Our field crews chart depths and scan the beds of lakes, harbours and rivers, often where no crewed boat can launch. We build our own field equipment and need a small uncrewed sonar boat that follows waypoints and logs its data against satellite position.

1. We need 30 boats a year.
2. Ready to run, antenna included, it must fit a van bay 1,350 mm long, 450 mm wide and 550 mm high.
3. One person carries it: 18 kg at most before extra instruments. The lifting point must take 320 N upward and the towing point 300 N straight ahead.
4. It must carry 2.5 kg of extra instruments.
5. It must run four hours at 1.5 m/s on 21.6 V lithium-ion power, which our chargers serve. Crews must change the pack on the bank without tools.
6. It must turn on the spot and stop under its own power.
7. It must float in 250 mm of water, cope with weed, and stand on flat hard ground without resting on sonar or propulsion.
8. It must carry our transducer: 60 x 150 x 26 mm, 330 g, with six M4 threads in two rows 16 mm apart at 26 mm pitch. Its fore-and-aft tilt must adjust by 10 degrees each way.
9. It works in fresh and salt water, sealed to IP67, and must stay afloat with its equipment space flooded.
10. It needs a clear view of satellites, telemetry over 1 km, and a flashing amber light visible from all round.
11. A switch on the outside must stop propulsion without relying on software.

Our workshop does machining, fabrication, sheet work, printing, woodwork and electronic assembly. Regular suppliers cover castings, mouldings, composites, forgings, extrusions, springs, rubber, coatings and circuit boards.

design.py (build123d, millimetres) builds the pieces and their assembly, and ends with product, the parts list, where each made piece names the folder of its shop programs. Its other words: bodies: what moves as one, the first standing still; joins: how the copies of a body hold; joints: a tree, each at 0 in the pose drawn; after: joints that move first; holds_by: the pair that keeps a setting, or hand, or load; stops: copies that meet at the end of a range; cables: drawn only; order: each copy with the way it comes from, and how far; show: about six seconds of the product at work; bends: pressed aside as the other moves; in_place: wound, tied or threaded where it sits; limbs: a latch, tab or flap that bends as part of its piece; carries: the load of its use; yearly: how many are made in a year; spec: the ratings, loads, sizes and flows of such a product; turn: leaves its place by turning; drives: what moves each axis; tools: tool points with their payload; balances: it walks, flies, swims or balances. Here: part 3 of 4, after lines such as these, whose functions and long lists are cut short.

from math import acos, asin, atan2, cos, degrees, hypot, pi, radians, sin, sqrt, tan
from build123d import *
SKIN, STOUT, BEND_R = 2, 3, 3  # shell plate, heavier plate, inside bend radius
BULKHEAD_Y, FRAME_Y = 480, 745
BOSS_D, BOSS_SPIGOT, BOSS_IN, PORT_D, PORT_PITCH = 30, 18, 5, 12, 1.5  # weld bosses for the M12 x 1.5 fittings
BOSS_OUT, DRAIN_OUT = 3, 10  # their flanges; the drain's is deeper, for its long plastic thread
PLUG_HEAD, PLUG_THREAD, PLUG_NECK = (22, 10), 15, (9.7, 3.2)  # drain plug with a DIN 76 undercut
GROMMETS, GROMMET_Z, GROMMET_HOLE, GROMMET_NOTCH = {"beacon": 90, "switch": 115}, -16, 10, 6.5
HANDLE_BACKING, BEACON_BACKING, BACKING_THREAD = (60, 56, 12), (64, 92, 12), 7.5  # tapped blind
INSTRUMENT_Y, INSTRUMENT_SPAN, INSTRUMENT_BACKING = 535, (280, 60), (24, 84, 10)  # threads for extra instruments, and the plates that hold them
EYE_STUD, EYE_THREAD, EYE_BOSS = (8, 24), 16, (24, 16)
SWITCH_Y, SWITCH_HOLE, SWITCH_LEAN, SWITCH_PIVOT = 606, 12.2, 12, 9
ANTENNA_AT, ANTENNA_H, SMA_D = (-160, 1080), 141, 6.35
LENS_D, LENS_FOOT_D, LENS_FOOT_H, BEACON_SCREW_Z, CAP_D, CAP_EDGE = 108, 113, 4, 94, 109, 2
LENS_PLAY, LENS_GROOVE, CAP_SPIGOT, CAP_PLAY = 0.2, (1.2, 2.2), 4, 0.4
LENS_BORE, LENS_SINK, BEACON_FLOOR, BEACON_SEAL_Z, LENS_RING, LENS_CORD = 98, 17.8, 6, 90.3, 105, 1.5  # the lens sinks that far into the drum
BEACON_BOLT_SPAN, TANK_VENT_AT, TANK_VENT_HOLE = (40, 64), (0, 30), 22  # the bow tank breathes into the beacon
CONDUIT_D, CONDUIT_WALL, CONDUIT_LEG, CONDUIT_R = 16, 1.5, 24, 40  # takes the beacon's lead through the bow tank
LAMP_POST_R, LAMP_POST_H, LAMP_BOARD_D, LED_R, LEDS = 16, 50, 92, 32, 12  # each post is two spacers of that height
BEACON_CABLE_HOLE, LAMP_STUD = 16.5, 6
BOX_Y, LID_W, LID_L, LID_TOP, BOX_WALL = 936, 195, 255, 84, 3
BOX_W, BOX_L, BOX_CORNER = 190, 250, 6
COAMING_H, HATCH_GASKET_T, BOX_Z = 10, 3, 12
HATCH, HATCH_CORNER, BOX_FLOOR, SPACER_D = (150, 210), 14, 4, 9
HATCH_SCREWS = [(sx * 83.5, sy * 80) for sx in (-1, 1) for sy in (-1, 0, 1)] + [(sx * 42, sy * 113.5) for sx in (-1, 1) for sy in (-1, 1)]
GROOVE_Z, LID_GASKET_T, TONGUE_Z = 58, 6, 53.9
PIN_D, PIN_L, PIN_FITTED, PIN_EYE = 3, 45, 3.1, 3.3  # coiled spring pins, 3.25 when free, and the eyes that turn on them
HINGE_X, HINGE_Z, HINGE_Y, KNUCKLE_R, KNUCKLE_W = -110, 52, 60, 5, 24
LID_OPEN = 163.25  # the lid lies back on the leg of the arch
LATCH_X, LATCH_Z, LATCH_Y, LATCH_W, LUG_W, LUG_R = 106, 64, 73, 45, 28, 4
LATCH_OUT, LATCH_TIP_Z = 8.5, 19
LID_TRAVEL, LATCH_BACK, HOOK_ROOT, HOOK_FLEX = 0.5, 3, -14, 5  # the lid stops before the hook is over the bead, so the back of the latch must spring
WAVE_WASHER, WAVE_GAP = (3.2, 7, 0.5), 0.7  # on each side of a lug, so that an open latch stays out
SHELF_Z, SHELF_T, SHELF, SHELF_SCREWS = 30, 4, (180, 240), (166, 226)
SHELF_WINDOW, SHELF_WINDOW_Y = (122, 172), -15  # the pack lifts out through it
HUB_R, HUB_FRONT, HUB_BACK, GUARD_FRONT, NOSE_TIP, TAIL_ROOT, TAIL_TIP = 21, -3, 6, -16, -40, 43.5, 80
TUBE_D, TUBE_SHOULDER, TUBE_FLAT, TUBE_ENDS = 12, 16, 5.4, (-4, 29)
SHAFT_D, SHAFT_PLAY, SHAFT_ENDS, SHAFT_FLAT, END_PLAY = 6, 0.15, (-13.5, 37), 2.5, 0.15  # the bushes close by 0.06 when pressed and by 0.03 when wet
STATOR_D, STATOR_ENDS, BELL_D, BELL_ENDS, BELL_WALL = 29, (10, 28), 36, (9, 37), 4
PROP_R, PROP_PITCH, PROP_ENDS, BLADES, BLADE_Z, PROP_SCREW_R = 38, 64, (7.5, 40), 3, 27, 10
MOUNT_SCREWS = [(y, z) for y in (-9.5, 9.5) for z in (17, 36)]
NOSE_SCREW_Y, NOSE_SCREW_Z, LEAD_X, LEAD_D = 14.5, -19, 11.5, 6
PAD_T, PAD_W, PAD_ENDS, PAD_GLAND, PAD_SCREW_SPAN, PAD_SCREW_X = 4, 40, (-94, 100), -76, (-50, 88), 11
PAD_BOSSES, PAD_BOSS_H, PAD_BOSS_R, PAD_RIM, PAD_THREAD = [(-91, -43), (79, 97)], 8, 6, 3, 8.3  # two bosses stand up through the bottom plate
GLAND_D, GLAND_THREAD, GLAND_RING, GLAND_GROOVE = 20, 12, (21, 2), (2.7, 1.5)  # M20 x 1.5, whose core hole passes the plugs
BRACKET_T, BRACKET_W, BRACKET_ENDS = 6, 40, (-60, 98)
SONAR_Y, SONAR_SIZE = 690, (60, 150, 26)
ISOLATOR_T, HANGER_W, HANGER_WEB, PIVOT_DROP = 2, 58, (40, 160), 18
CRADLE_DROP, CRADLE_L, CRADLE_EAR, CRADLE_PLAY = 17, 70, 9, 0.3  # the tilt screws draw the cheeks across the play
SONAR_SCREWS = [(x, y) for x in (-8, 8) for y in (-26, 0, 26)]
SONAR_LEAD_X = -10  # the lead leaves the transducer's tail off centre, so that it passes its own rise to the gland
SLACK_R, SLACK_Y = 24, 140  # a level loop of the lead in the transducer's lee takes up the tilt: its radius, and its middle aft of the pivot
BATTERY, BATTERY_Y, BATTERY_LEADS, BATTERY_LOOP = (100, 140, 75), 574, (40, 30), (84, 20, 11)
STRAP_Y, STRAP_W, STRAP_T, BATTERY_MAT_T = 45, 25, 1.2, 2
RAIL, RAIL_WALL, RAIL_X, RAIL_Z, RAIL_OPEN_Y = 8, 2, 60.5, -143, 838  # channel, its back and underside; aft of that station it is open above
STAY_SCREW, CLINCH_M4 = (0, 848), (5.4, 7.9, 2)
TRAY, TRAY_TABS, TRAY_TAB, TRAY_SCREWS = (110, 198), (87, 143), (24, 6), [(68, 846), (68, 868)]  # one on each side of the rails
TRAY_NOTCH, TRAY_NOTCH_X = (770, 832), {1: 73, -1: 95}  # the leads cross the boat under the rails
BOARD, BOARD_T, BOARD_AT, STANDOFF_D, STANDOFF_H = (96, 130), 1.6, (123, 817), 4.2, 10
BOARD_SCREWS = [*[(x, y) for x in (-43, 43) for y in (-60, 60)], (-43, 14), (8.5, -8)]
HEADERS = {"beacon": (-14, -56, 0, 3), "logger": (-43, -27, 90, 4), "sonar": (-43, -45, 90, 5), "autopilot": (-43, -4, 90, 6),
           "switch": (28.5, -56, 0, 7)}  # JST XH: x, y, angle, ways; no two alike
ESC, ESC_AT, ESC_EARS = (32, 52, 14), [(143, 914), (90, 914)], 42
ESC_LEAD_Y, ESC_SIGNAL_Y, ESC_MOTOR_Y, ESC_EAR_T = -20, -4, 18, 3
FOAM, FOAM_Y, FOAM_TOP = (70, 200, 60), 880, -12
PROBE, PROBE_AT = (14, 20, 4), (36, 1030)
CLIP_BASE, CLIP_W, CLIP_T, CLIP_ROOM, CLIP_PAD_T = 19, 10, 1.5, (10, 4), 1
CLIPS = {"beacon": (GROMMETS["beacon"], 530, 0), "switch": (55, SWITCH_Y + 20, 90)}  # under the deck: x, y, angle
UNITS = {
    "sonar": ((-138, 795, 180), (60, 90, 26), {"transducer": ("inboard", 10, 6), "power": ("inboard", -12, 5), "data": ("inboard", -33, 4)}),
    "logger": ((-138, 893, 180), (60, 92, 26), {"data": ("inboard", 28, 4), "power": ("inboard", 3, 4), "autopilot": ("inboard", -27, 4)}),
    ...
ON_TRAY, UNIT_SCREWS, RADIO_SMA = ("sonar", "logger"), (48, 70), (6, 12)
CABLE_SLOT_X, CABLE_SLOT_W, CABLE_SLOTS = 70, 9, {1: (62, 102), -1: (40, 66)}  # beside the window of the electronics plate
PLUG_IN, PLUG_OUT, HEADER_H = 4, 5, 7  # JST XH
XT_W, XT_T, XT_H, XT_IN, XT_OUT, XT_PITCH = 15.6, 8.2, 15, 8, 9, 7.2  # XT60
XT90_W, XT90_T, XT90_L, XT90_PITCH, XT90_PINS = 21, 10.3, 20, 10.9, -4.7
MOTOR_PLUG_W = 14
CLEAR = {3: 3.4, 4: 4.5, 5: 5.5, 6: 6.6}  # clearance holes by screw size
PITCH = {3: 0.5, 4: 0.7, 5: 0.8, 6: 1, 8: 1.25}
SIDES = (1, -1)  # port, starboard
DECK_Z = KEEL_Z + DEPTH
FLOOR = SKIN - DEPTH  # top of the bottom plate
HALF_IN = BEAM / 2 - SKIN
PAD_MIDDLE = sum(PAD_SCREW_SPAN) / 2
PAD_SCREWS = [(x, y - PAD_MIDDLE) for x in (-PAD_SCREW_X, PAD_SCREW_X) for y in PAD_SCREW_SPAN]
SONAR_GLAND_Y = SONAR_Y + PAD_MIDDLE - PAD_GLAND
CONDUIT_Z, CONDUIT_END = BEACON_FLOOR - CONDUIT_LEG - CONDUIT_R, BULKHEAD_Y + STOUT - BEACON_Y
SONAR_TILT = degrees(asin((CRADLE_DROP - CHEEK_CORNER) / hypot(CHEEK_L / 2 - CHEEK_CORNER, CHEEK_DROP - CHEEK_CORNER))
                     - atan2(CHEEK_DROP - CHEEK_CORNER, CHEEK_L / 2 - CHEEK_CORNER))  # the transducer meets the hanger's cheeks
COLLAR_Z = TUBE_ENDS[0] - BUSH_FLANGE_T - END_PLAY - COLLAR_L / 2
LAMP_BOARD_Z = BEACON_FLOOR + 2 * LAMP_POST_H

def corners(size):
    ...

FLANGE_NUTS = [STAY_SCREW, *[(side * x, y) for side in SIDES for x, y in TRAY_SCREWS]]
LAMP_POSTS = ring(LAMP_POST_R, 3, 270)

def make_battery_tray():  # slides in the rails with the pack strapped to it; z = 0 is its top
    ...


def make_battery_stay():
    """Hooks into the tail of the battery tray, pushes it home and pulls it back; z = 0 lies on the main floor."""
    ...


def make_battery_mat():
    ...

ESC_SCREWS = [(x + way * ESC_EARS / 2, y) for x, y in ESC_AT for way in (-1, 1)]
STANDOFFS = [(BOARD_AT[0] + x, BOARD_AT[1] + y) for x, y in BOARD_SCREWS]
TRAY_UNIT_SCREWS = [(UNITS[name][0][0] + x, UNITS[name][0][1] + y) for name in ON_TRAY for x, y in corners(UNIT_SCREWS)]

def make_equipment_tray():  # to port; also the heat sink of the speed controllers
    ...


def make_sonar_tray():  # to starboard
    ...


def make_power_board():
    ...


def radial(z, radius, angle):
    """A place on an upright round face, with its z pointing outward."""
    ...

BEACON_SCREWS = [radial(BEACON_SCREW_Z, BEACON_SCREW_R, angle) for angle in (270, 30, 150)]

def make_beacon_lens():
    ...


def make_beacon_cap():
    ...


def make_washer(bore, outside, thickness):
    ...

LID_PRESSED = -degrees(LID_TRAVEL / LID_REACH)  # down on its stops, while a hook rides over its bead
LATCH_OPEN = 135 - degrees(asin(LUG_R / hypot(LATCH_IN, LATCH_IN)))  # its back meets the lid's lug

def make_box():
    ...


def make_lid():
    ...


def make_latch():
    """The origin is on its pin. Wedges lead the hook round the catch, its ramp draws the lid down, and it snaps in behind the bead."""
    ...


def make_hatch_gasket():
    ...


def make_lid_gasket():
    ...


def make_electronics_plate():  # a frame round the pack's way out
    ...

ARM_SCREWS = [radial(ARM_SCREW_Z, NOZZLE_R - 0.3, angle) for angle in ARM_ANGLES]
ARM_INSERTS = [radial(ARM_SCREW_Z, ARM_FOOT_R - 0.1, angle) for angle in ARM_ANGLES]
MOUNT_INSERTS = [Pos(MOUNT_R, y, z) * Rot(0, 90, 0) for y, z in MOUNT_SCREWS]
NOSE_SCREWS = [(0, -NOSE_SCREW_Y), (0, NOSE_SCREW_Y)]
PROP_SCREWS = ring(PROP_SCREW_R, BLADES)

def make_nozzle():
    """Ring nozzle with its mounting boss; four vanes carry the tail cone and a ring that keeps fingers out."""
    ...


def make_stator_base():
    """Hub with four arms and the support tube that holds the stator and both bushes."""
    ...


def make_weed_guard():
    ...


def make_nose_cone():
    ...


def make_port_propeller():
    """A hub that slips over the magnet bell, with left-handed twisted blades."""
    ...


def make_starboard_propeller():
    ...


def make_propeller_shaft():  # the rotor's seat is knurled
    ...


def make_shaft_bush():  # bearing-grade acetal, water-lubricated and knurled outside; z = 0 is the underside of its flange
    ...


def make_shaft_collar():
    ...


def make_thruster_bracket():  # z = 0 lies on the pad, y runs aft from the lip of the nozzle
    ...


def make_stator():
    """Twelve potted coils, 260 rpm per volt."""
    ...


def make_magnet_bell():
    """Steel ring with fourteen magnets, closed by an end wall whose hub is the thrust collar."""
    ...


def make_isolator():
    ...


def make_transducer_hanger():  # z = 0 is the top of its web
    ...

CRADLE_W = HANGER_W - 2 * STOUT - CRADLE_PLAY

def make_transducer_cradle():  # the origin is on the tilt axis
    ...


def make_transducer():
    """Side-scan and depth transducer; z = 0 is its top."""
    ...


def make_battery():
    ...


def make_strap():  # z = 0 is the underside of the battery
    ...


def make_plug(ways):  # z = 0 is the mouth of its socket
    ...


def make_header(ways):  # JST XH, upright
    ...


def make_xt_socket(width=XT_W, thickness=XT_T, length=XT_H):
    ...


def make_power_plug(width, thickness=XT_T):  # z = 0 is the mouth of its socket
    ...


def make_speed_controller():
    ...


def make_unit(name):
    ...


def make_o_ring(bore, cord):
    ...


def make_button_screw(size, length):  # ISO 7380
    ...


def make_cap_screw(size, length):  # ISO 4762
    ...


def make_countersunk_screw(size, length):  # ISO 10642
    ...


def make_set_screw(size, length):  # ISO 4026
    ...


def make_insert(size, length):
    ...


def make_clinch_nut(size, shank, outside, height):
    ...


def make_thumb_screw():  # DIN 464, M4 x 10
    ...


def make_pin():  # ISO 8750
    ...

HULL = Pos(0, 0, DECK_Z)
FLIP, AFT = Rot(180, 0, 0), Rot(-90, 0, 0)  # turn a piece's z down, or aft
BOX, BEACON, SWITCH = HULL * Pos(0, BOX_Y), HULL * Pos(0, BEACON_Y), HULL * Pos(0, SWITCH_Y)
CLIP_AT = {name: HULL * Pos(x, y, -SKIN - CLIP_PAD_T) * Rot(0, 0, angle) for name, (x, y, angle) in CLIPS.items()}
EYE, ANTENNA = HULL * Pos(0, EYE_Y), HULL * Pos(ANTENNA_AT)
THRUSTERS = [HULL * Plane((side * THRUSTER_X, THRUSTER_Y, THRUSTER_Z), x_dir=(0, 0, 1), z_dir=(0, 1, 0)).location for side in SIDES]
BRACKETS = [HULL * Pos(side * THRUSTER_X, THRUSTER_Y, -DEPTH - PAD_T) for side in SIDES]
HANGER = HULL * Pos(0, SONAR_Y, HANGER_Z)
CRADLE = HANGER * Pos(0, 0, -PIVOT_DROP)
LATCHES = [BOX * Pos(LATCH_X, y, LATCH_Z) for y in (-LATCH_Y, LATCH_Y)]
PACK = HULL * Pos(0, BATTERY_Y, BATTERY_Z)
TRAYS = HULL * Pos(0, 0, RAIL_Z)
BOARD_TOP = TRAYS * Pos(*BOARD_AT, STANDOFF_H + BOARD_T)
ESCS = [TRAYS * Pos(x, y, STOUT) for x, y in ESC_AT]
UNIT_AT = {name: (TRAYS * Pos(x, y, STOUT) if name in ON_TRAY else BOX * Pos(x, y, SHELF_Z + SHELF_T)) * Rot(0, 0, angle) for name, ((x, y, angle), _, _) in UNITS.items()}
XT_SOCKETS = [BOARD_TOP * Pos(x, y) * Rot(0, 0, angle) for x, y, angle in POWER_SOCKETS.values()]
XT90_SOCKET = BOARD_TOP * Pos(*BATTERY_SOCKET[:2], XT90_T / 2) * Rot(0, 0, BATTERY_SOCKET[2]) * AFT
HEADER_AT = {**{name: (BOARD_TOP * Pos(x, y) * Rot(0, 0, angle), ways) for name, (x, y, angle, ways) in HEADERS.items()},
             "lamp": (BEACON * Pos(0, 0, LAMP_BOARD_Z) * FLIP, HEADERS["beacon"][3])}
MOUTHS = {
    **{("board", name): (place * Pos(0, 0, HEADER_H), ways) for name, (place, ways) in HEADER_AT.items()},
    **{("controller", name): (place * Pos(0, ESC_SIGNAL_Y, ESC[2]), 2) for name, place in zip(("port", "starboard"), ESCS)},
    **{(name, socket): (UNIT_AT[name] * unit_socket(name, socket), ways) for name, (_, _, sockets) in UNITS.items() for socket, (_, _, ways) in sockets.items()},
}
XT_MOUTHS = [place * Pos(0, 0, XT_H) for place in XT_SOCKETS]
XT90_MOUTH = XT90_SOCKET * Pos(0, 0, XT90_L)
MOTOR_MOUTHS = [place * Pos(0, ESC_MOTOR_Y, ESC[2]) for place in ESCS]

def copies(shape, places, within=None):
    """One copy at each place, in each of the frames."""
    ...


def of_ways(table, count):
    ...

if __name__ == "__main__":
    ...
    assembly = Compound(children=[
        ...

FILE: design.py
        *copies(make_button_screw(3, 10), LAMP_POSTS, [BEACON * Pos(0, 0, LAMP_BOARD_Z + BOARD_T + 2)]),  # Reflector screw
        BEACON * make_beacon_lens(),  # Beacon lens-1
        BEACON * Pos(0, 0, BEACON_SEAL_Z) * make_o_ring(LENS_D - LENS_GROOVE[0] - LENS_CORD, LENS_CORD),  # Lens O-ring-1
        BEACON * make_beacon_cap(),  # Beacon cap-1
        *copies(make_button_screw(3, 10), BEACON_SCREWS, [BEACON]),  # Lens screw

        BOX * Pos(0, 0, COAMING_H) * make_hatch_gasket(),  # Hatch gasket-1
        *copies(make_washer(CLEAR[4], SPACER_D, BOX_Z - COAMING_H), HATCH_SCREWS, [BOX * Pos(0, 0, COAMING_H)]),  # Hatch spacer
        BOX * make_box(),  # Box-1
        *copies(make_washer(4.3, 9, 0.8), HATCH_SCREWS, [BOX * Pos(0, 0, BOX_Z + BOX_FLOOR)]),  # Hatch washer
        *copies(make_button_screw(4, 16), HATCH_SCREWS, [BOX * Pos(0, 0, BOX_Z + BOX_FLOOR + 0.8)]),  # Hatch screw
        *copies(make_insert(4, 6), corners(SHELF_SCREWS), [BOX * Pos(0, 0, SHELF_Z)]),  # Box insert
        BOX * make_lid(),  # Lid-1
        BOX * Pos(0, 0, GROOVE_Z - LID_GASKET_T) * make_lid_gasket(),  # Lid gasket-1
        *copies(make_latch(), LATCHES),  # Latch
        *copies(make_washer(*WAVE_WASHER), [Pos(0, (way * (LUG_W + WAVE_GAP) - WAVE_WASHER[2]) / 2) * AFT for way in (-1, 1)], LATCHES),  # Latch washer
        *copies(make_pin(), [Pos(0, -PIN_L / 2) * AFT], LATCHES),  # Latch pin
        *copies(make_pin(), [Pos(HINGE_X, y - PIN_L / 2, HINGE_Z) * AFT for y in (-HINGE_Y, HINGE_Y)], [BOX]),  # Hinge pin
        BOX * Pos(0, 0, SHELF_Z) * make_electronics_plate(),  # Electronics plate-1
        *copies(make_button_screw(4, 10), corners(SHELF_SCREWS), [BOX * Pos(0, 0, SHELF_Z + SHELF_T)]),  # Plate screw
        UNIT_AT["autopilot"] * make_unit("autopilot"),  # Autopilot-1
        UNIT_AT["gnss"] * make_unit("gnss"),  # Satellite receiver-1
        UNIT_AT["radio"] * make_unit("radio"),  # Telemetry radio-1
        UNIT_AT["receiver"] * make_unit("receiver"),  # Control receiver-1

        PACK * Pos(0, 0, -BATTERY_MAT_T) * make_battery_tray(),  # Battery tray-1
        PACK * Pos(0, 0, -BATTERY_MAT_T) * make_battery_mat(),  # Battery mat-1
        PACK * make_battery(),  # Battery-1
        *copies(make_strap(), [(0, -STRAP_Y), (0, STRAP_Y)], [PACK]),  # Battery strap
        TRAYS * make_battery_stay(),  # Battery stay-1
        TRAYS * Pos(*STAY_SCREW, STOUT) * make_thumb_screw(),  # Thumb screw-1
        TRAYS * make_sonar_tray(),  # Sonar tray-1
        UNIT_AT["sonar"] * make_unit("sonar"),  # Sonar module-1
        UNIT_AT["logger"] * make_unit("logger"),  # Logger-1
        *copies(make_countersunk_screw(3, 8), [Pos(x, y, 0.2) * FLIP for x, y in TRAY_UNIT_SCREWS], [TRAYS]),  # Unit screw
        TRAYS * make_equipment_tray(),  # Equipment tray-1
        *copies(make_button_screw(4, 10), FLANGE_NUTS[1:], [TRAYS * Pos(0, 0, STOUT)]),  # Tray screw
        *copies(make_washer(3, STANDOFF_D, STANDOFF_H), STANDOFFS, [TRAYS]),  # Board standoff
        BOARD_TOP * Pos(0, 0, -BOARD_T) * make_power_board(),  # Power board-1
        *copies(make_button_screw(3, 10), BOARD_SCREWS, [BOARD_TOP]),  # Board screw
        *copies(make_speed_controller(), ESCS),  # Speed controller
        *copies(make_button_screw(3, 6), ESC_SCREWS, [TRAYS * Pos(0, 0, STOUT + ESC_EAR_T)]),  # Controller screw
        XT90_SOCKET * make_xt_socket(XT90_W, XT90_T, XT90_L),  # Battery socket-1
        XT90_MOUTH * make_power_plug(XT90_W, XT90_T),  # Battery plug-1
        *copies(make_xt_socket(), XT_SOCKETS),  # Power socket
        *copies(make_power_plug(XT_W), XT_MOUTHS),  # Power plug
        *copies(make_power_plug(MOTOR_PLUG_W), MOTOR_MOUTHS),  # Motor plug
        *copies(make_header(3), of_ways(HEADER_AT, 3)),  # Header 3 way
        *copies(make_header(4), of_ways(HEADER_AT, 4)),  # Header 4 way
        *copies(make_header(5), of_ways(HEADER_AT, 5)),  # Header 5 way
        *copies(make_header(6), of_ways(HEADER_AT, 6)),  # Header 6 way
        *copies(make_header(7), of_ways(HEADER_AT, 7)),  # Header 7 way
        *copies(make_plug(2), of_ways(MOUTHS, 2)),  # Plug 2 way
        *copies(make_plug(3), of_ways(MOUTHS, 3)),  # Plug 3 way
        *copies(make_plug(4), of_ways(MOUTHS, 4)),  # Plug 4 way
        *copies(make_plug(5), of_ways(MOUTHS, 5)),  # Plug 5 way
        *copies(make_plug(6), of_ways(MOUTHS, 6)),  # Plug 6 way
        *copies(make_plug(7), of_ways(MOUTHS, 7)),  # Plug 7 way

        *copies(make_thruster_bracket(), BRACKETS),  # Thruster bracket
        *copies(make_button_screw(5, 12), [Pos(x, y + PAD_MIDDLE, -BRACKET_T) * FLIP for x, y in PAD_SCREWS], BRACKETS),  # Bracket screw
        *copies(make_countersunk_screw(3, 12), [(x, y, -0.2) for x, y in MOUNT_SCREWS], BRACKETS),  # Nozzle screw
        *copies(make_nozzle(), THRUSTERS),  # Nozzle
        *copies(make_insert(3, 5), MOUNT_INSERTS, THRUSTERS),  # Nozzle insert
        *copies(make_stator_base(), THRUSTERS),  # Stator base
        *copies(make_insert(3, 4), ARM_INSERTS, THRUSTERS),  # Arm insert
        *copies(make_countersunk_screw(3, 8), ARM_SCREWS, THRUSTERS),  # Arm screw
        *copies(make_shaft_bush(), [Pos(0, 0, TUBE_ENDS[0]) * FLIP, Pos(0, 0, TUBE_ENDS[1])], THRUSTERS),  # Shaft bush
        *copies(make_stator(), THRUSTERS),  # Motor stator
        *copies(make_magnet_bell(), THRUSTERS),  # Motor rotor
        *copies(make_propeller_shaft(), THRUSTERS),  # Propeller shaft
        *copies(make_shaft_collar(), [(0, 0, COLLAR_Z)], THRUSTERS),  # Shaft collar
        *copies(make_set_screw(3, 4), [radial(COLLAR_Z, SHAFT_FLAT + 4, 0)], THRUSTERS),  # Collar screw
        THRUSTERS[0] * make_port_propeller(),  # Port propeller-1
        THRUSTERS[1] * make_starboard_propeller(),  # Starboard propeller-1
        *copies(make_button_screw(3, 6), [(x, y, PROP_ENDS[1]) for x, y in PROP_SCREWS], THRUSTERS),  # Propeller screw
        *copies(make_weed_guard(), THRUSTERS),  # Weed guard
        *copies(make_nose_cone(), THRUSTERS),  # Nose cone
        *copies(make_insert(3, 4), [Pos(x, y, HUB_FRONT) * FLIP for x, y in NOSE_SCREWS], THRUSTERS),  # Nose insert
        *copies(make_cap_screw(3, 20), [Pos(x, y, NOSE_SCREW_Z) * FLIP for x, y in NOSE_SCREWS], THRUSTERS),  # Nose screw

        HANGER * make_isolator(),  # Isolator-1
        HANGER * make_transducer_hanger(),  # Transducer hanger-1
        *copies(make_button_screw(5, 12), PAD_SCREWS, [HANGER * Pos(0, 0, -STOUT) * FLIP]),  # Hanger screw
        CRADLE * make_transducer_cradle(),  # Transducer cradle-1
        CRADLE * Pos(0, 0, -CRADLE_DROP) * make_transducer(),  # Transducer-1
        *copies(make_button_screw(4, 8), SONAR_SCREWS, [CRADLE * Pos(0, 0, STOUT - CRADLE_DROP)]),  # Transducer screw
        *copies(make_clinch_nut(6, 8.7, 11, 4), [radial(0, CRADLE_W / 2 - STOUT, angle) * FLIP for angle in (0, 180)], [CRADLE]),  # Tilt nut
        *copies(make_washer(6.4, 12, 1.6), [radial(0, HANGER_W / 2, angle) for angle in (0, 180)], [CRADLE]),  # Tilt washer
        *copies(make_washer(6.4, 12, 0.5), [radial(0, HANGER_W / 2 + 1.6, angle) for angle in (0, 180)], [CRADLE]),  # Tilt spring washer

        *copies(make_cap_screw(6, 12), [radial(0, HANGER_W / 2 + 2.1, angle) for angle in (0, 180)], [CRADLE]),  # Tilt screw
    ])


# ================================================================ the product
def names(piece, *numbers):
    return [f"{piece}-{n}" for n in numbers]


def run_of(piece, count, group=1):
    """The copies of a piece in the first, second... of its equal groups."""
    return names(piece, *range((group - 1) * count + 1, group * count + 1))


def at(place, *point):
    return (place * Pos(*point)).position if point else place.position


def put(pieces, way=None, travel=60):
    step = {"put": [pieces] if isinstance(pieces, str) else pieces}
    return step | ({"from": way, "travel": travel} if way else {})


def put_by(pieces, *moves):
    return put(pieces) | {"path": list(moves)}


def put_radial(pieces, places, travel):
    return [put(piece, list(at(place, 0, 0, 1) - at(place)), travel) for piece, place in zip(pieces, places)]


def by_hatch(pieces, start, *clear):
    """From a place under the deck: clear of it by the given moves, over to the hatch, and up through it."""
    x, y = [tuple(start)[k] + sum(move[k] for move in clear) for k in (0, 1)]
    return put_by(pieces, *clear, *([[-x, 0, 0]] if x else []), [0, BOX_Y - y, 0], [0, 0, 260])


def made(material, finish, *pieces, **more):
    return {name: {"folder": name.lower().replace(" ", "_"), "material": material, "finish": finish, **more} for name in pieces}


def unit(name, finish, grams, material="ABS", **more):
    return {"bought": name, "finish": finish, "material": material, "grams": grams, **more}


def stainless(name):
    return {"bought": name, "finish": "stainless steel", "material": "stainless steel 316"}


def thread(male, d, pitch, start, end):
    return {"male": male, "d": d, "pitch": pitch, "from": list(start), "to": list(end)}


def tapped(size, spots, start, end):
    return [thread(False, size, PITCH[size], (x, y, start), (x, y, end)) for x, y in spots]


ABOVE, BELOW, AHEAD, ASTERN, TO_PORT, TO_STARBOARD = [0, 0, 1], [0, 0, -1], [0, -1, 0], [0, 1, 0], [1, 0, 0], [-1, 0, 0]
SHEET, BAR, STEEL, NYLON, ACETAL = "aluminium 5052-H32", "aluminium 6061-T6", "stainless steel 316", "PA12", "acetal (POM)"
TUBE, CHANNEL = "aluminium 6061-T4", "aluminium 6063-T6"
YELLOW, GREY, BLACK = "#dcf526 paint", "#e2e3e6 plastic", "black plastic"
PROPELLERS, RAILS = ("Port propeller-1", "Starboard propeller-1"), ["Port rail-1", "Starboard rail-1"]
FRAMES, ENDS = ["Fore floor-1", "Ring frame-1", "Main floor-1", "Aft floor-1"], ((1, "fore"), (2, "aft"))
UNIT_COPY = {"sonar": "Sonar module-1", "logger": "Logger-1", "autopilot": "Autopilot-1", "gnss": "Satellite receiver-1", "radio": "Telemetry radio-1", "receiver": "Control receiver-1"}
HEADER_WAYS, PLUG_WAYS = range(3, 8), range(2, 8)
HEADER_COPY = {key: f"Header {n} way-{k}" for n in HEADER_WAYS for k, key in enumerate([key for key in HEADER_AT if HEADER_AT[key][1] == n], 1)}
PLUG_COPY = {key: f"Plug {n} way-{k}" for n in PLUG_WAYS for k, key in enumerate([key for key in MOUTHS if MOUTHS[key][1] == n], 1)}
SOCKET_COPY = {(owner, name): {"board": HEADER_COPY.get(name), "controller": f"Speed controller-{1 + (name != 'port')}"}.get(owner) or UNIT_COPY[owner] for owner, name in MOUTHS}


def plugs(*owners):
    return [key for key in MOUTHS if key[0] in owners and key[1] != "lamp"]


def thruster_steps(n):
    """One thruster, built on the bench from the motor outward."""
    frame = THRUSTERS[n - 1]
    return [
        {"group": f"rotor {n}", "steps": [put(f"Motor rotor-{n}"), put(f"Propeller shaft-{n}", AHEAD)]},
        {"group": f"motor {n}", "steps": [
            put(f"Stator base-{n}"),
            *put_radial(run_of("Arm insert", 4, n), [frame * place for place in ARM_INSERTS], 15),
            put(run_of("Nose insert", 2, n), AHEAD, 15),
            put(f"Shaft bush-{2 * n - 1}", AHEAD, 20), put(f"Motor stator-{n}", ASTERN, 40),
            put(f"Shaft bush-{2 * n}", ASTERN, 20), put(f"@rotor {n}", ASTERN),
            put(f"Shaft collar-{n}", AHEAD, 20), put(f"Collar screw-{n}", ABOVE, 30),
            put(PROPELLERS[n - 1], ASTERN), put(run_of("Propeller screw", 3, n), ASTERN, 20)]},
        {"group": f"thruster {n}", "steps": [
            put(f"Nozzle-{n}"), put(run_of("Nozzle insert", 4, n), ABOVE, 15), put(f"@motor {n}", AHEAD),
            *put_radial(run_of("Arm screw", 4, n), [frame * place for place in ARM_SCREWS], 20),
            put(f"Weed guard-{n}", AHEAD, 30), put(f"Nose cone-{n}", AHEAD, 30), put(run_of("Nose screw", 2, n), AHEAD, 50),
            put(f"Thruster bracket-{n}", ABOVE, 30), put(run_of("Nozzle screw", 4, n), ABOVE, 20)]},
        put(f"@thruster {n}", (TO_PORT, TO_STARBOARD)[n - 1], 140), put(run_of("Bracket screw", 4, n), BELOW, 130),
    ]


def lead(d, colour, *points, swings_from=()):
    """A cable along straight runs, with every corner rounded to more than three diameters; it may come to them from a body that moves."""
    points, radius = [Vector(p) for p in points], 3.3 * d
    ways = [(b - a).normalized() for a, b in zip(points, points[1:])]
    through = [(points[0], ways[0])]
    for corner, before, after in zip(points[1:], ways, ways[1:]):
        back = radius * tan(radians(before.get_angle(after)) / 2)
        through += [(corner - before * back, before), (corner + after * back, after)]
    through.append((points[-1], ways[-1]))
    through = [spot for k, spot in enumerate(through) if not k or (spot[0] - through[k - 1][0]).length > 0.5]
    return {"d": d, "finish": f"{colour} rubber", "through": [*swings_from, *[["hull", list(point), list(way)] for point, way in through]]}


def tail(key, out=0):
    """Where a lead leaves a signal plug, or a point that far beyond."""
    return at(MOUTHS[key][0], 0, 0, PLUG_OUT + out)


def level(point, z):
    """The point over or under another, at a height from the deck."""
    return Vector(point.X, point.Y, DECK_Z + z)


def bridge(d, colour, start, end, z):
    return lead(d, colour, start, level(start, z), level(end, z), end)


def riser(d, colour, start, z, socket, slot_y, *by):
    """From the bilge, at that height, to the port slot of the electronics plate, and up through it to the autopilot."""
    slot, plug = at(BOX, CABLE_SLOT_X, slot_y, 0), tail(("autopilot", socket))
    return lead(d, colour, start, *[level(point, z) for point in by], level(slot, z), level(slot, OVER_PLATE), level(plug, OVER_PLATE), plug)


def under_rails(name, rise_x, rise_y):
    """Supply lead from the power board to a unit on the sonar tray."""
    start, end = tail(("board", name)), tail((name, "power"))
    drop, rise = Vector(TRAY_NOTCH_X[1] - 6, start.Y + 17), Vector(rise_x, rise_y)
    along = [Vector(rise_x, end.Y, end.Z)] if rise_y < end.Y - 1 else []
    return lead(3, "red", start, level(start, -108), level(drop, -108), level(drop, UNDER_RAILS), level(rise, UNDER_RAILS), Vector(rise_x, rise_y, end.Z), *along, end)


def round_window(name, side):
    """From the autopilot, round the corner of the plate's window, to a unit beside it."""
    start, end = tail(("autopilot", name)), tail((name, "autopilot"))
    corner = at(BOX, side * (CABLE_SLOT_X + 7), SHELF_WINDOW_Y + SHELF_WINDOW[1] / 2, 0)
    return lead(2.5, "grey", start, *[level(point, OVER_PLATE + 6) for point in (start, corner, end)], end)


OVER_PLATE, UNDER_RAILS = 64, -152  # heights of the leads
RADIO_OUT = at(UNIT_AT["radio"], RADIO_SMA[0], UNITS["radio"][1][1] / 2 + RADIO_SMA[1], UNITS["radio"][1][2] / 2)
RADIO_DROP = at(BOX, -CABLE_SLOT_X, sum(CABLE_SLOTS[-1]) / 2, 0)
TRANSDUCER_OUT = at(CRADLE, SONAR_LEAD_X, SONAR_SIZE[1] / 2, -CRADLE_DROP - SONAR_SIZE[2] / 2)
UNDER_GLAND = Vector(0, SONAR_GLAND_Y, TRANSDUCER_OUT.Z)
SLACK_LOOP = [*[Vector(x * SLACK_R, SONAR_Y + SLACK_Y + y * SLACK_R, TRANSDUCER_OUT.Z) for x, y in ((-1, 0), (-1, 1), (1, 1))], UNDER_GLAND + Vector(SLACK_R, SLACK_R), UNDER_GLAND]
CONDUIT_CUT = CONDUIT_R * (1 - tan(radians(22.5)))
GROMMET_AT = {name: at(HULL, x, FRAME_Y, GROMMET_Z) for name, x in GROMMETS.items()}
IN_CLIP = -SKIN - CLIP_PAD_T - CLIP_T - CLIP_ROOM[1] / 2
SWITCH_CLIP = level(at(CLIP_AT["switch"]), IN_CLIP)

# No lead but the pack's own lies in the lane between the rails, or in the shaft from there up to the window of the electronics plate.
# Two clips under the deck hold the leads of beacon and switch above the pack; their spare loops lie aft of the ring frame and inside the beacon.
cables = [
    *[lead(4.5, colour, start, start + Vector(0, 50), Vector(start.X, FRAME_Y + 30, end.Z), Vector(start.X, end.Y, end.Z), end)
      for way, colour in ((1, "red"), (-1, "black"))
      for start, end in [(at(PACK, BATTERY_LEADS[0] - 4 * way, BATTERY[1] / 2 + 4, BATTERY_LEADS[1]), at(XT90_MOUTH, way * XT90_PITCH / 2, 0, XT_OUT))]],
    *[bridge(3.5, colour, at(mouth, x, 0, XT_OUT), at(esc, -x, ESC_LEAD_Y, ESC[2]), -94)
      for mouth, esc in zip(XT_MOUTHS, ESCS) for x, colour in ((XT_PITCH / 2, "red"), (-XT_PITCH / 2, "black"))],
    *[lead(LEAD_D, "black", at(frame, LEAD_X, 0, HUB_BACK), at(frame, LEAD_X, 0, PAD_GLAND), level(at(frame, 0, 0, PAD_GLAND), UNDER_RAILS),
           level(rise, UNDER_RAILS), level(rise, -96), level(at(mouth), -96), at(mouth, 0, 0, XT_OUT))
      for frame, mouth in zip(THRUSTERS, MOTOR_MOUTHS) for rise in [at(mouth, 0, 48, 0)]],
    *[lead(2.5, colour, start, level(start, -41), level(start + Vector(13, 6), -41), clip - Vector(12, 0), clip + Vector(12 + way, 0),
           level(through - Vector(0, 70 + way), -24), through - Vector(0, 30), through + Vector(0, 16), level(end, -90), end)
      for way, colour in ((-1, "red"), (1, "white")) for start, clip in [(at(SWITCH, 10 * way, 0, -SKIN - 30), SWITCH_CLIP - Vector(0, 2 * way))]
      for through, end in [(GROMMET_AT["switch"] + Vector(1.4 * way, 0), tail(("board", "switch")) + Vector(7.5 * way, 0))]],
    lead(4, "black", tail(("board", "lamp")), at(BEACON, 0, 0, CONDUIT_Z + CONDUIT_CUT), at(BEACON, 0, CONDUIT_CUT, CONDUIT_Z), at(HULL, 0, BULKHEAD_Y + 17, CONDUIT_Z),
         at(HULL, GROMMETS["beacon"], BULKHEAD_Y + 17, IN_CLIP), level(GROMMET_AT["beacon"] - Vector(0, 60), IN_CLIP), GROMMET_AT["beacon"] - Vector(0, 20),
         GROMMET_AT["beacon"] + Vector(0, 16), level(tail(("board", "beacon")), -90), tail(("board", "beacon"))),
    lead(LEAD_D, "black", *SLACK_LOOP, at(HULL, 0, SONAR_GLAND_Y, UNDER_RAILS), at(HULL, -RAIL_X - 2, SONAR_GLAND_Y, UNDER_RAILS),
         tail(("sonar", "transducer"), 11), tail(("sonar", "transducer")), swings_from=[["transducer", list(TRANSDUCER_OUT), ASTERN]]),
    under_rails("sonar", -80, tail(("sonar", "power")).Y), under_rails("logger", -72, TRAY_NOTCH[1] - 8),
    lead(3, "blue", tail(("sonar", "data")), tail(("sonar", "data"), 12), tail(("logger", "data"), 12), tail(("logger", "data"))),
    riser(3, "grey", tail(("board", "autopilot")), -78, "power", 68, tail(("board", "autopilot"))),
    *[riser(2.5, "white", tail(("controller", name)), -88, name, y, tail(("controller", name))) for name, y in (("starboard", 75), ("port", 82))],
    *[riser(2.5, "grey", start, start.Z - DECK_Z, "logger", 89, turn, Vector(turn.X, BOX_Y + 89)) for start, turn in [(tail(("logger", "autopilot")), tail(("logger", "autopilot"), 28))]],
    riser(2, "blue", at(HULL, *PROBE_AT, FLOOR + PROBE[2]), -150, "leak", 96, Vector(PROBE_AT)),
    bridge(2.5, "grey", tail(("autopilot", "gnss")), tail(("gnss", "autopilot")), OVER_PLATE), round_window("receiver", 1), round_window("radio", -1),
    lead(2.8, "black", RADIO_OUT, Vector(RADIO_DROP.X, RADIO_DROP.Y, RADIO_OUT.Z), level(RADIO_DROP, -40), at(ANTENNA, 0, 0, -40), at(ANTENNA, 0, 0, -SKIN - 14)),
]

MOTOR, MAIN_SWITCH, BOOT = "flooded brushless outrunner motor 24 V 290 W, 260 rpm/V, with a lead of 3 x 1.3 mm2", "sealed toggle switch 28 V 15 A", "toggle boot with nut M12 x 0.75"
CLIP = f"push-in cable clip {CLIP_BASE} x {CLIP_BASE} on a self-adhesive pad of acrylic foam"

product = {
    "name": "Autonomous sonar survey boat",
    "yearly": 30,
    "pieces": {
        **made(SHEET, YELLOW, "Shell", "Deck", "Bow plate", "Port bilge", "Starboard bilge", "Transom", "Bulkhead", "Ring frame", "Fore floor", "Main floor", "Aft floor",
               "Arch", "Skeg", "Sonar guard", "Coaming"),
        **made(SHEET, "aluminium", "Eye backing", "Handle backing", "Instrument backing", "Equipment tray", "Sonar tray"),
        **made(SHEET, "aluminium", "Beacon backing", threads=[thread(False, PORT_D, PORT_PITCH, (*TANK_VENT_AT, 0), (*TANK_VENT_AT, -BEACON_BACKING[2]))]),
        **made(SHEET, "anodised aluminium", "Battery tray", "Battery stay"),
        **made(CHANNEL, "aluminium", "Port rail", "Starboard rail"),
        **made(TUBE, "aluminium", "Conduit"),
        **made(SHEET, "black anodised aluminium", "Transducer hanger", "Transducer cradle"),
        **made(BAR, YELLOW, "Mounting pad", threads=[thread(False, GLAND_D, PORT_PITCH, (0, PAD_GLAND - PAD_MIDDLE, -PAD_T), (0, PAD_GLAND - PAD_MIDDLE, PAD_BOSS_H))]),
        **made(BAR, YELLOW, "Weld boss", threads=[thread(False, PORT_D, PORT_PITCH, (0, 0, BOSS_OUT), (0, 0, -BOSS_IN))]),
        **made(BAR, YELLOW, "Drain boss", threads=[thread(False, PORT_D, PORT_PITCH, (0, 0, DRAIN_OUT), (0, 0, -BOSS_IN))]),
        **made(BAR, "aluminium", "Eye boss"),
        **made(BAR, "black anodised aluminium", "Thruster bracket"),
        **made(BAR, "#6b6a72 anodised aluminium", "Beacon cap"),
        **made(STEEL, "polished stainless steel", "Bow eye", "Eye foot", "Handle", "Handle foot"),
        **made(STEEL, "stainless steel", "Propeller shaft", "Shaft collar"),
        **made(NYLON, BLACK, "Nozzle", "Stator base", "Weed guard", "Nose cone"),
        **made(NYLON, "dark grey plastic", "Port propeller", "Starboard propeller"),
        **made(NYLON, "#e2e3e6 paint", "Latch"),
        **made(NYLON, "#e9ebee paint", "Reflector"),  # spray-silvered to a mirror
        **made(ACETAL, BLACK, "Beacon base"),
        **made(ACETAL, BLACK, "Drain plug", threads=[thread(True, PORT_D, PORT_PITCH, (0, 0, -PLUG_NECK[1]), (0, 0, -PLUG_THREAD))]),
        **made(ACETAL, "white plastic", "Shaft bush", "Isolator"),
        **made("acrylic", "clear #ff7d14 plastic", "Beacon lens"),
        **made("ABS", "dark grey plastic", "Electronics plate"),
        **made("rubber EPDM", "black rubber", "Battery mat"),
        **made("foam", "black foam", "Hatch gasket", "Beacon gasket"),  # closed-cell EPDM sponge
        **made("foam", "white foam", "Flotation block"),
        **made("FR4", "green", "Power board", "Lamp board"),

        "Box": unit(f"base of a moulded hinged enclosure {BOX_W} x {BOX_L}, IP67", GREY, 250, "PC"),
        "Lid": unit(f"lid of a moulded hinged enclosure {BOX_W} x {BOX_L}, IP67", GREY, 315, "PC"),
        "Lid gasket": unit("enclosure gasket of extra soft closed-cell silicone sponge, ASTM D1056 2D0, 14 kPa at 25 %", "grey foam", 7, "foam"),
        "Latch washer": unit("light wave spring washer {} x {}, 10 N at a height of {}".format(*WAVE_WASHER[:2], WAVE_GAP), "stainless steel", 0.05, "stainless spring steel 301"),
        "Hatch spacer": unit(f"spacer {CLEAR[4]} x {SPACER_D} x {BOX_Z - COAMING_H}", "white plastic", 0.1, "PA6"),  # sets the squeeze of the hatch gasket
        "Motor stator": unit(MOTOR, "copper", 62, "copper"),
        "Motor rotor": unit(MOTOR, "dark grey paint", 58, "stainless steel 430", threads=tapped(3, PROP_SCREWS, BELL_ENDS[1], BELL_ENDS[1] - BELL_WALL)),
        "Speed controller": unit("brushless speed controller 26 V 35 A, reversible, with its current limit set to 18 A", "blue anodised aluminium", 45, BAR),
        "Battery": unit("lithium-ion battery pack 21.6 V 17.5 Ah with protection board, thermistor, 50 A fuse and lifting loop", "#1f5fb8 plastic", 1900),
        "Battery strap": unit("hook-and-loop strap 25 x 450", "black fabric", 12, "fabric", flexible=True),
        "Transducer": unit("side-scan and depth transducer with temperature probe", BLACK, 330, threads=tapped(4, SONAR_SCREWS, 0, -8)),
        "Sonar module": unit("sonar module 12 V 5 W", "dark grey paint", 160, BAR, threads=tapped(3, corners(UNIT_SCREWS), 0, 7)),
        "Logger": unit("single-board logging computer 5 V 4 W in a case", "aluminium", 120, BAR, threads=tapped(3, corners(UNIT_SCREWS), 0, 7)),
        "Autopilot": unit("autopilot 5 V 1.5 W", "#30343c plastic", 40),
        "Satellite receiver": unit("GNSS receiver with compass 5 V 0.3 W", BLACK, 35),
        "Telemetry radio": unit("telemetry radio 433 MHz 5 V 0.5 W", "#3a3f48 plastic", 20),
        "Control receiver": unit("control receiver 2.4 GHz 5 V 0.3 W", "#b02020 plastic", 10),
        "Main switch": unit(MAIN_SWITCH, BLACK, 28, "bakelite", threads=[thread(True, 12, 0.75, (0, 0, -SKIN), (0, 0, SWITCH_PIVOT + 1))]),
        "Switch lever": unit(MAIN_SWITCH, "nickel", 4, "brass C360"),
        "Switch boot": unit(BOOT, "black rubber", 4, "rubber EPDM", threads=[thread(False, 12, 0.75, (0, 0, 0), (0, 0, 7))]),
        "Boot sleeve": unit(BOOT, "black rubber", 1, "rubber EPDM"),
        "Switch washer": unit("sealing washer 12.2 x 32 x 1, stainless with a bonded rubber face", "stainless steel", 5, STEEL),
        "Leak probe": unit("leak probe 5 V", "#1f5fb8 plastic", 3),
        "Thumb screw": unit("knurled thumb screw DIN 464 M4 x 10", "stainless steel", 8, STEEL, threads=[thread(True, 4, PITCH[4], (0, 0, 0), (0, 0, -10))]),
        "Antenna": unit("whip antenna 433 MHz with SMA plug", "black rubber", 8, "PVC", threads=[thread(False, SMA_D, 0.706, (0, 0, 2), (0, 0, 7))]),
        "Antenna jack": unit("sealed SMA bulkhead jack", "stainless steel", 6, STEEL, threads=[thread(True, SMA_D, 0.706, (0, 0, -SKIN), (0, 0, 6.5))]),
        "Antenna nut": unit("SMA nut 1/4-36", "stainless steel", 0.4, STEEL, threads=[thread(False, SMA_D, 0.706, (0, 0, 0), (0, 0, 2))]),
        "Battery socket": unit("XT90 board socket 90 A, male", "yellow plastic", 9, "PA6"),
        "Battery plug": unit("XT90 plug 90 A, female", "yellow plastic", 8, "PA6"),
        "Power socket": unit("XT60 board socket 60 A, female", "yellow plastic", 4, "PA6"),
        "Power plug": unit("XT60 plug 60 A, male", "yellow plastic", 4, "PA6"),
        "Motor plug": unit("three-pole plug 30 A", "yellow plastic", 4, "PA6"),
        **{f"Header {n} way": unit(f"JST XH header, {n} ways, 3 A", "white plastic", 0.3, "PA6") for n in HEADER_WAYS},
        **{f"Plug {n} way": unit(f"JST XH plug, {n} ways, 3 A", "white plastic", 0.3, "PA6") for n in PLUG_WAYS},
        **{name: unit(f"coiled spring pin ISO 8750 {PIN_D} x {PIN_L}", "stainless steel", 1.8, "stainless steel 304") for name in ("Latch pin", "Hinge pin")},
        "Vent": unit("membrane vent M12 x 1.5", BLACK, 3, "PA6", threads=[thread(True, PORT_D, PORT_PITCH, (0, 0, 0), (0, 0, -8))]),
        "Drain seal": unit("sealing washer 12 x 20 x 1.5", "black rubber", 0.4, "rubber EPDM"),
        "Vent seal": unit("sealing washer 12 x 16 x 1.5", "black rubber", 0.2, "rubber EPDM"),
        "Grommet": unit("slit grommet 6 x 10 x 2", "black rubber", 0.5, "rubber EPDM"),
        "Cable clip": unit(CLIP, BLACK, 1, "PA6"),
        "Clip pad": unit(CLIP, "grey foam", 0.2, "foam"),
        "Lamp spacer": unit(f"aluminium hexagon spacer M3 x {LAMP_POST_H}, male and female", "aluminium", 3.5, BAR,
                            threads=[thread(True, 3, PITCH[3], (0, 0, 0), (0, 0, -LAMP_STUD)), *tapped(3, [(0, 0)], LAMP_POST_H, LAMP_POST_H - 8)]),
        "Cable gland": unit("cable gland M20 x 1.5 with long thread, IP68, for cable of 4 to 8", BLACK, 11, "PA6", threads=[thread(True, GLAND_D, PORT_PITCH, (0, 0, 0), (0, 0, -GLAND_THREAD))]),
        "Gland O-ring": {"bought": "ORING {}x{}".format(*GLAND_RING), "material": "rubber EPDM"},
        "Lens O-ring": {"bought": f"ORING {LENS_RING}x{LENS_CORD}", "material": "rubber EPDM"},
        "Board standoff": {"bought": f"STANDOFF M3x{STANDOFF_H}"},
        "Box insert": {"bought": "INSERT M4x6"}, "Nozzle insert": {"bought": "INSERT M3x5"}, "Arm insert": {"bought": "INSERT M3x4"}, "Nose insert": {"bought": "INSERT M3x4"},
        **{name: stainless(size) for name, size in {
            "Eye stud": "ROD M{}x{}".format(*EYE_STUD), "Floor nut": "CLINCH M4",
            "Handle screw": "ISO10642 M4x12", "Instrument screw": "ISO7380 M4x8", "Beacon washer": "ISO7089 M4", "Beacon bolt": "ISO7380 M4x14", "Reflector screw": "ISO7380 M3x10",
            "Lens screw": "ISO7380 M3x10", "Hatch washer": "ISO7089 M4", "Hatch screw": "ISO7380 M4x16",
            "Plate screw": "ISO7380 M4x10", "Unit screw": "ISO10642 M3x8", "Tray screw": "ISO7380 M4x10", "Board screw": "ISO7380 M3x10", "Controller screw": "ISO7380 M3x6",
            "Bracket screw": "ISO7380 M5x12", "Nozzle screw": "ISO10642 M3x12", "Arm screw": "ISO10642 M3x8", "Collar screw": "ISO4026 M3x4", "Propeller screw": "ISO7380 M3x6",
            "Nose screw": "ISO4762 M3x20", "Hanger screw": "ISO7380 M5x12", "Transducer screw": "ISO7380 M4x8", "Tilt nut": "CLINCH M6", "Tilt washer": "ISO7089 M6",
            "Tilt spring washer": "DIN137 M6", "Tilt screw": "ISO4762 M6x12",
        }.items()},
    },
    "bodies": {
        "hull": ["Shell-1"],
        **{f"{side} rotor": [f"Motor rotor-{n}", f"Propeller shaft-{n}", f"Shaft collar-{n}", f"Collar screw-{n}", PROPELLERS[n - 1], *run_of("Propeller screw", 3, n)]
           for n, side in ((1, "port"), (2, "starboard"))},
        "lid": ["Lid-1", "Lid gasket-1"],
        **{f"{end} latch": [f"Latch-{n}", f"Latch pin-{n}", *run_of("Latch washer", 2, n)] for n, end in ENDS},
        "transducer": ["Transducer cradle-1", "Transducer-1", *run_of("Transducer screw", 6), *run_of("Tilt nut", 2), *run_of("Tilt screw", 2), *run_of("Tilt washer", 2), *run_of("Tilt spring washer", 2)],
        "toggle": ["Switch lever-1", "Boot sleeve-1"],
    },
    "joins": [
        # AC TIG with 5356 filler. Outside seams, bulkhead, fins, pads, bosses, conduit, coaming and backings are welded all round; frames and rails are stitched.
        # The beads of the outside seams take in the cut edges of the plating, and are dressed to R2 before painting.
        # Screws under water and on the rotors go in with medium thread locker, which also parts stainless from aluminium; those on deck with insulating paste.
        # The eye's stud takes strong thread locker, and its seat is faced down until the eye tightens fore and aft.
        *[["Shell-1", other, "weld"] for other in ("Deck-1", "Bow plate-1", "Port bilge-1", "Starboard bilge-1", "Transom-1", "Bulkhead-1", *FRAMES,
                                                   *run_of("Skeg", 2), "Sonar guard-1", *run_of("Mounting pad", 3))],
        *[["Deck-1", other, "weld"] for other in ("Bow plate-1", "Transom-1", "Bulkhead-1", "Arch-1", "Coaming-1", "Eye backing-1", "Beacon backing-1", *run_of("Handle backing", 2), *run_of("Instrument backing", 2))],
        *[[skeg, frame, "weld"] for skeg in run_of("Skeg", 2) for frame in ("Ring frame-1", "Main floor-1", "Transom-1")],
        *[["Sonar guard-1", frame, "weld"] for frame in ("Bulkhead-1", "Fore floor-1")],
        *[[rail, frame, "weld"] for rail in RAILS for frame in FRAMES],
        ["Bow plate-1", "Port bilge-1", "weld"], ["Bow plate-1", "Starboard bilge-1", "weld"],
        ["Transom-1", "Drain boss-1", "weld"], ["Transom-1", "Weld boss-1", "weld"], ["Eye backing-1", "Eye boss-1", "weld"],
        ["Beacon backing-1", "Conduit-1", "weld"], ["Bulkhead-1", "Conduit-1", "weld"],
        ["Bow eye-1", "Eye foot-1", "weld"], ["Eye foot-1", "Eye stud-1", "weld"],  # TIG, polished over
        *[["Handle-1", foot, "weld"] for foot in run_of("Handle foot", 2)],  # TIG, polished over
        *[["Shell-1", block, "glue"] for block in run_of("Flotation block", 2)],
        ["Shell-1", "Leak probe-1", "glue"], ["Battery tray-1", "Battery mat-1", "glue"], ["Lid-1", "Lid gasket-1", "glue"],
        ["Beacon lens-1", "Beacon cap-1", "glue"],  # flexible sealant, which takes up the different growth of acrylic and aluminium
        ["Switch lever-1", "Boot sleeve-1", "press"],  # boot and sleeve are one rubber moulding, stretched over the lever and flexing with it
        *[[strap, other, "tie"] for strap in run_of("Battery strap", 2) for other in ("Battery-1", "Battery tray-1")],  # closed by hook and loop, not knotted
        *[["Ring frame-1", grommet, "snap"] for grommet in run_of("Grommet", 2)],
        *[["Deck-1", pad, "glue"] for pad in run_of("Clip pad", 2)],  # self-adhesive, on degreased metal
        *[["Electronics plate-1", UNIT_COPY[name], "glue"] for name in ("autopilot", "gnss", "radio", "receiver")],  # double-sided foam tape
        # Every brass insert is knurled and melted into its hole with a hot tip, not pressed cold
        *[["Box-1", insert, "press"] for insert in run_of("Box insert", 4)],
        *[[f"Stator base-{n}", insert, "press"] for n in (1, 2) for insert in run_of("Arm insert", 4, n) + run_of("Nose insert", 2, n)],
        *[[f"Nozzle-{n}", insert, "press"] for n in (1, 2) for insert in run_of("Nozzle insert", 4, n)],
        *[["Box-1", pin, "press"] for pin in run_of("Hinge pin", 2)],
        *[[f"Latch-{n}", f"Latch pin-{n}", "press"] for n in (1, 2)],
        *[["Equipment tray-1", standoff, "press"] for standoff in run_of("Board standoff", 6)],  # self-clinching
        *[["Main floor-1", nut, "press"] for nut in run_of("Floor nut", 5)],  # self-clinching
        *[["Transducer cradle-1", nut, "press"] for nut in run_of("Tilt nut", 2)],  # self-clinching
        *[["Power board-1", socket, "solder"] for socket in ("Battery socket-1", *run_of("Power socket", 2))],
        *[["Lamp board-1" if name == "lamp" else "Power board-1", header, "solder"] for name, header in HEADER_COPY.items()],
        # Plugs hold by their sprung contacts and detents, and pull out by hand
        ["Battery socket-1", "Battery plug-1", "press"], *[[f"Power socket-{n}", f"Power plug-{n}", "press"] for n in (1, 2)],
        *[[f"Speed controller-{n}", f"Motor plug-{n}", "press"] for n in (1, 2)],
        *[[SOCKET_COPY[key], plug, "press"] for key, plug in PLUG_COPY.items()],
        *[join for n in (1, 2) for join in (
            [f"Stator base-{n}", f"Motor stator-{n}", "glue"], [f"Motor rotor-{n}", f"Propeller shaft-{n}", "press"],
            *[[f"Stator base-{n}", bush, "press"] for bush in run_of("Shaft bush", 2, n)])],
    ],
    "joints": [
        *[{"name": f"{side} propeller", "type": "hinge", "on": "hull", "moves": f"{side} rotor", "at": at(frame, 0, 0, BLADE_Z), "axis": ASTERN} for side, frame in zip(("port", "starboard"), THRUSTERS)],
        {"name": "lid", "type": "hinge", "on": "hull", "moves": "lid", "at": at(BOX, HINGE_X, 0, HINGE_Z), "axis": AHEAD, "range": [LID_PRESSED, LID_OPEN],
         "after": {"fore latch": 40, "aft latch": 40}, "holds_by": "hand"},  # shut, the latches hold it; open, it lies past centre on the arch
        *[{"name": f"{end} latch", "type": "hinge", "on": "lid", "moves": f"{end} latch", "at": at(LATCHES[n - 1]), "axis": AHEAD, "range": [0, LATCH_OPEN],
           "after": {"lid": LID_PRESSED, f"{end} hook": HOOK_FLEX}, "holds_by": [f"Latch-{n}", "Box-1"]} for n, end in ENDS],
        {"name": "transducer tilt", "type": "hinge", "on": "hull", "moves": "transducer", "at": at(CRADLE), "axis": TO_PORT, "range": [-SONAR_TILT, SONAR_TILT],
         "holds_by": ["Transducer cradle-1", "Transducer hanger-1"]},  # to set it, slacken both tilt screws; the gland stays tight, and the lead's loop gives
        {"name": "main switch", "type": "hinge", "on": "hull", "moves": "toggle", "at": at(SWITCH, 0, 0, SWITCH_PIVOT), "axis": ASTERN, "range": [0, 2 * SWITCH_LEAN],
         "holds_by": ["Switch lever-1", "Main switch-1"]},
    ],
    "limbs": [{"name": f"{end} hook", "of": f"Latch-{n}", "box": [[-12, -LATCH_W, LATCH_TIP_Z - LATCH_Z - 1], [12, LATCH_W, HOOK_ROOT]],
               "at": at(LATCHES[n - 1], LATCH_OUT - LATCH_BACK / 2, 0, HOOK_ROOT), "axis": AHEAD, "range": [0, HOOK_FLEX]} for n, end in ENDS],
    "stops": [
        {"joint": "lid", "at": LID_PRESSED, "between": ["Lid-1", "Box-1"]},
        {"joint": "lid", "at": LID_OPEN, "between": ["Lid-1", "Arch-1"]},
        *[{"joint": "transducer tilt", "at": angle, "between": ["Transducer-1", "Transducer hanger-1"]} for angle in (-SONAR_TILT, SONAR_TILT)],
    ],
    "bends": [["Lid gasket-1", "Box-1"]],
    # Direct drive, 0.0367 N m/A and 0.58 ohm. Full throttle on 21.6 V is the rated point: 3500 rpm, 0.5 N m, 13.6 A, 290 W.
    # On a full pack it is 3950 rpm and 17.3 A; the controllers' limit of 18 A is the peak, and holds with a fouled propeller too.
    "drives": [{"joint": f"{side} propeller", "by": [f"Motor stator-{n}", f"Motor rotor-{n}"], "rated": 0.5, "peak": 0.65, "speed": 21000, "brake": False}
               for n, side in ((1, "port"), (2, "starboard"))],
    "tools": [{"on": "Deck-1", "at": at(HULL, 0, INSTRUMENT_Y, 0), "payload_kg": 2.5}],
    "balances": True,  # it floats; ashore it rests bow down on both skegs and the knee of the bow
    # Rails
    #   pack     21.6 V (18 to 25.2), 28 A rated and 37 A at most: battery with its own 50 A fuse, 6 mm2 leads, XT90, shunts on the power board; it is charged ashore
    #   drives   18 A at most each: a 25 A fuse, a 30 A relay, an XT60, 2.5 mm2 leads and a 35 A speed controller for each motor
    #   control  21.6 V, 3 A fuse beside the drives' fuses: through the deck toggle to both relay coils and both converters; off is the stop, and it cuts the drives without software
    #            the relays close half a second after the toggle, once 22 ohms have charged the controllers' capacitors; their 18 V coils share a series resistor
    #   12 V, 2 A: sonar module (0.4 A) and beacon (1 A for 15 % of the time, flashed by the autopilot through Q1)
    #   5 V, 2 A: logger (0.8 A) and autopilot (0.5 A), which feeds the satellite receiver, both radios and the leak probe
    # Motors: three cores of 1.3 mm2 from each stator, through its nose cone and a gland, to its speed controller; sensorless, with no brake or encoder.
    # Signals: autopilot to each speed controller (pulses), the satellite receiver, the radios, the logger and the leak probe; pack volts and amps from the power board;
    #   transducer to the sonar module, sonar module to the logger; telemetry radio to the antenna by coaxial cable.
    # Every lead is made up and tested on the bench. A gland is on its lead before the plug is, and the plug passes the pad's tapped hole; the beacon's passes the conduit, where its lead wears a braided sleeve.
    # A many-core lead is drawn as one cable, and those inside the hull taut; each has a spare loop, so that plate, trays and beacon lift out while plugged in
    "cables": cables,
    "order": [
        put("Shell-1"),
        put([*run_of("Mounting pad", 3), *run_of("Skeg", 2), "Sonar guard-1"], BELOW),
        {"group": "main floor", "steps": [put("Main floor-1"), put(run_of("Floor nut", 5), BELOW, 20)]}, put("@main floor", ABOVE, 200),
        put(["Fore floor-1", "Ring frame-1", "Aft floor-1"], ABOVE, 200), put(RAILS, ASTERN, 760),
        {"group": "transom", "steps": [put("Transom-1"), put(["Drain boss-1", "Weld boss-1"], ASTERN, 20)]}, put("@transom", ASTERN),
        {"group": "deck", "steps": [
            put("Deck-1"), put(["Eye backing-1", "Beacon backing-1", *run_of("Handle backing", 2)], BELOW, 30), put(["Eye boss-1", "Conduit-1"], BELOW, 40),
            put("Bulkhead-1", ASTERN, 30), put(run_of("Instrument backing", 2), BELOW, 30), put("Coaming-1", ABOVE, 30)]},
        put("@deck", ABOVE, 200), put("Port bilge-1", [0.7, -0.3, -0.6]), put("Starboard bilge-1", [-0.7, -0.3, -0.6]), put("Bow plate-1", AHEAD, 480), put("Arch-1", ABOVE),

        # The hull is tapped, leak-tested and painted here. From now on nothing is fitted inside the bow tank.
        {"group": "eye", "steps": [put("Eye foot-1"), put("Eye stud-1", BELOW, 30), put("Bow eye-1", ABOVE, 20)]}, put("@eye", ABOVE, 30),
        put("Vent seal-2", ABOVE, 20), put("Vent-2", ABOVE, 30),
        *[by_hatch(grommet, (x, FRAME_Y), [0, 20, -30]) for grommet, x in zip(run_of("Grommet", 2), GROMMETS.values())],
        *[by_hatch([f"Cable clip-{n}", f"Clip pad-{n}"], (x, y), [0, 0, -40]) for n, (x, y, _) in enumerate(CLIPS.values(), 1)],
        by_hatch("Antenna jack-1", ANTENNA_AT, [0, 0, -20]), put("Antenna nut-1", ABOVE, 20),
        put_by(["Main switch-1", "Switch lever-1"], [0, 0, -18], [4, 0, -42], [0, BOX_Y - SWITCH_Y, 0], [0, 0, 160]),
        put_by("Switch washer-1", [0, 0, 11], [-5, 0, 25]), put_by(["Switch boot-1", "Boot sleeve-1"], [-0.7, 0, 11], [-5, 0, 25]),
        *[by_hatch(block, (side * (HALF_IN - FOAM[0] / 2), FOAM_Y)) for block, side in zip(run_of("Flotation block", 2), SIDES)],
        put("Leak probe-1", ABOVE, 220),
        {"group": "power board", "steps": [put("Power board-1"), put(["Battery socket-1", *run_of("Power socket", 2), *[HEADER_COPY[name] for name in HEADERS]], ABOVE, 20)]},
        {"group": "equipment", "steps": [
            put("Equipment tray-1"), put(run_of("Board standoff", 6), BELOW, 20), put("@power board", ABOVE, 30), put(run_of("Board screw", 6), ABOVE, 30),
            put(run_of("Speed controller", 2), ABOVE, 30), put(run_of("Controller screw", 4), ABOVE, 30), put(run_of("Power plug", 2), ABOVE, 30)]},
        {"group": "sonar tray", "steps": [put("Sonar tray-1"), put([UNIT_COPY[name] for name in ON_TRAY], ABOVE, 30), put(run_of("Unit screw", 8), BELOW, 20)]},
        *[by_hatch(group, (side * (RAIL_X + TRAY[0] / 2), FRAME_Y + (TRAY[1] - TRAY_TAB[1]) / 2), [0, TRAY_TAB[1] + 1, 0], [0, 0, 14]) for group, side in zip(("@equipment", "@sonar tray"), SIDES)],
        put(run_of("Tray screw", 4), ABOVE, 200),

        *[{"group": f"gland {n}", "steps": [put(f"Cable gland-{n}"), put(f"Gland O-ring-{n}", ABOVE, 20)]} for n in (1, 2, 3)],
        put_by("@gland 1", [0, 0, -15], [40, 0, 0]), put_by("@gland 2", [0, 0, -15], [-40, 0, 0]), put("@gland 3", BELOW, 30),
        put("Vent seal-1", ASTERN, 20), put("Vent-1", ASTERN, 30), put("Drain seal-1", ASTERN, 20), put("Drain plug-1", ASTERN, 30),
        *thruster_steps(1), *thruster_steps(2),
        put("Isolator-1", BELOW), put("Transducer hanger-1", BELOW), put(run_of("Hanger screw", 4), BELOW, 40),

        {"group": "transducer", "steps": [
            put("Transducer cradle-1"), put("Tilt nut-1", TO_STARBOARD, 10), put("Tilt nut-2", TO_PORT, 10), put("Transducer-1", BELOW, 20), put(run_of("Transducer screw", 6), ABOVE, 40)]},
        put("@transducer", BELOW),
        *[put(f"{piece}-{n}", way, 30) for piece in ("Tilt washer", "Tilt spring washer", "Tilt screw") for n, way in ((1, TO_PORT), (2, TO_STARBOARD))],
        *[by_hatch(f"Motor plug-{n}", at(mouth), [0, 0, 25]) for n, mouth in enumerate(MOTOR_MOUTHS, 1)],
        *[by_hatch(PLUG_COPY[key], tail(key), [0, 0, 35]) for key in plugs("board", "controller")],
        *[by_hatch(PLUG_COPY[key], tail(key), [10, 0, 0], [0, 0, 30]) for key in plugs(*ON_TRAY)],

        put("Beacon gasket-1", ABOVE), put("Beacon base-1", ABOVE), put(run_of("Beacon washer", 4), ABOVE, 120), put(run_of("Beacon bolt", 4) + run_of("Lamp spacer", 3), ABOVE, 120),
        put(run_of("Lamp spacer", 3, 2), ABOVE, 120),
        {"group": "lamp", "steps": [put("Lamp board-1"), put(HEADER_COPY["lamp"], BELOW, 20), put(PLUG_COPY["board", "lamp"], BELOW, 20)]},
        put("@lamp", ABOVE), put("Reflector-1", ABOVE), put(run_of("Reflector screw", 3), ABOVE, 40),
        {"group": "lens", "steps": [put("Beacon lens-1"), put("Beacon cap-1", ABOVE, 20), put("Lens O-ring-1", BELOW, 20)]},
        put("@lens", ABOVE), *put_radial(run_of("Lens screw", 3), BEACON_SCREWS, 20),
        {"group": "handle", "steps": [put("Handle-1"), put(run_of("Handle foot", 2), BELOW, 20)]}, put("@handle", ABOVE), put(run_of("Handle screw", 4), ABOVE, 30),
        put(run_of("Instrument screw", 4), ABOVE, 30),

        {"group": "lid", "steps": [put("Lid-1"), put("Lid gasket-1", BELOW, 20)]},
        {"group": "box", "steps": [put("Box-1"), put(run_of("Box insert", 4), ABOVE, 40)]},
        put("Hatch gasket-1", ABOVE), put(run_of("Hatch spacer", 10), ABOVE), put("@box", ABOVE), put(run_of("Hatch washer", 10), ABOVE), put(run_of("Hatch screw", 10), ABOVE),
        {"group": "electronics", "steps": [put("Electronics plate-1"), put([copy for name, copy in UNIT_COPY.items() if name not in ON_TRAY], ABOVE, 30)]},
        put("@electronics", ABOVE), put(run_of("Plate screw", 4), ABOVE, 40),
        put([PLUG_COPY[key] for key in plugs("autopilot", "gnss", "radio", "receiver")], ABOVE, 30),
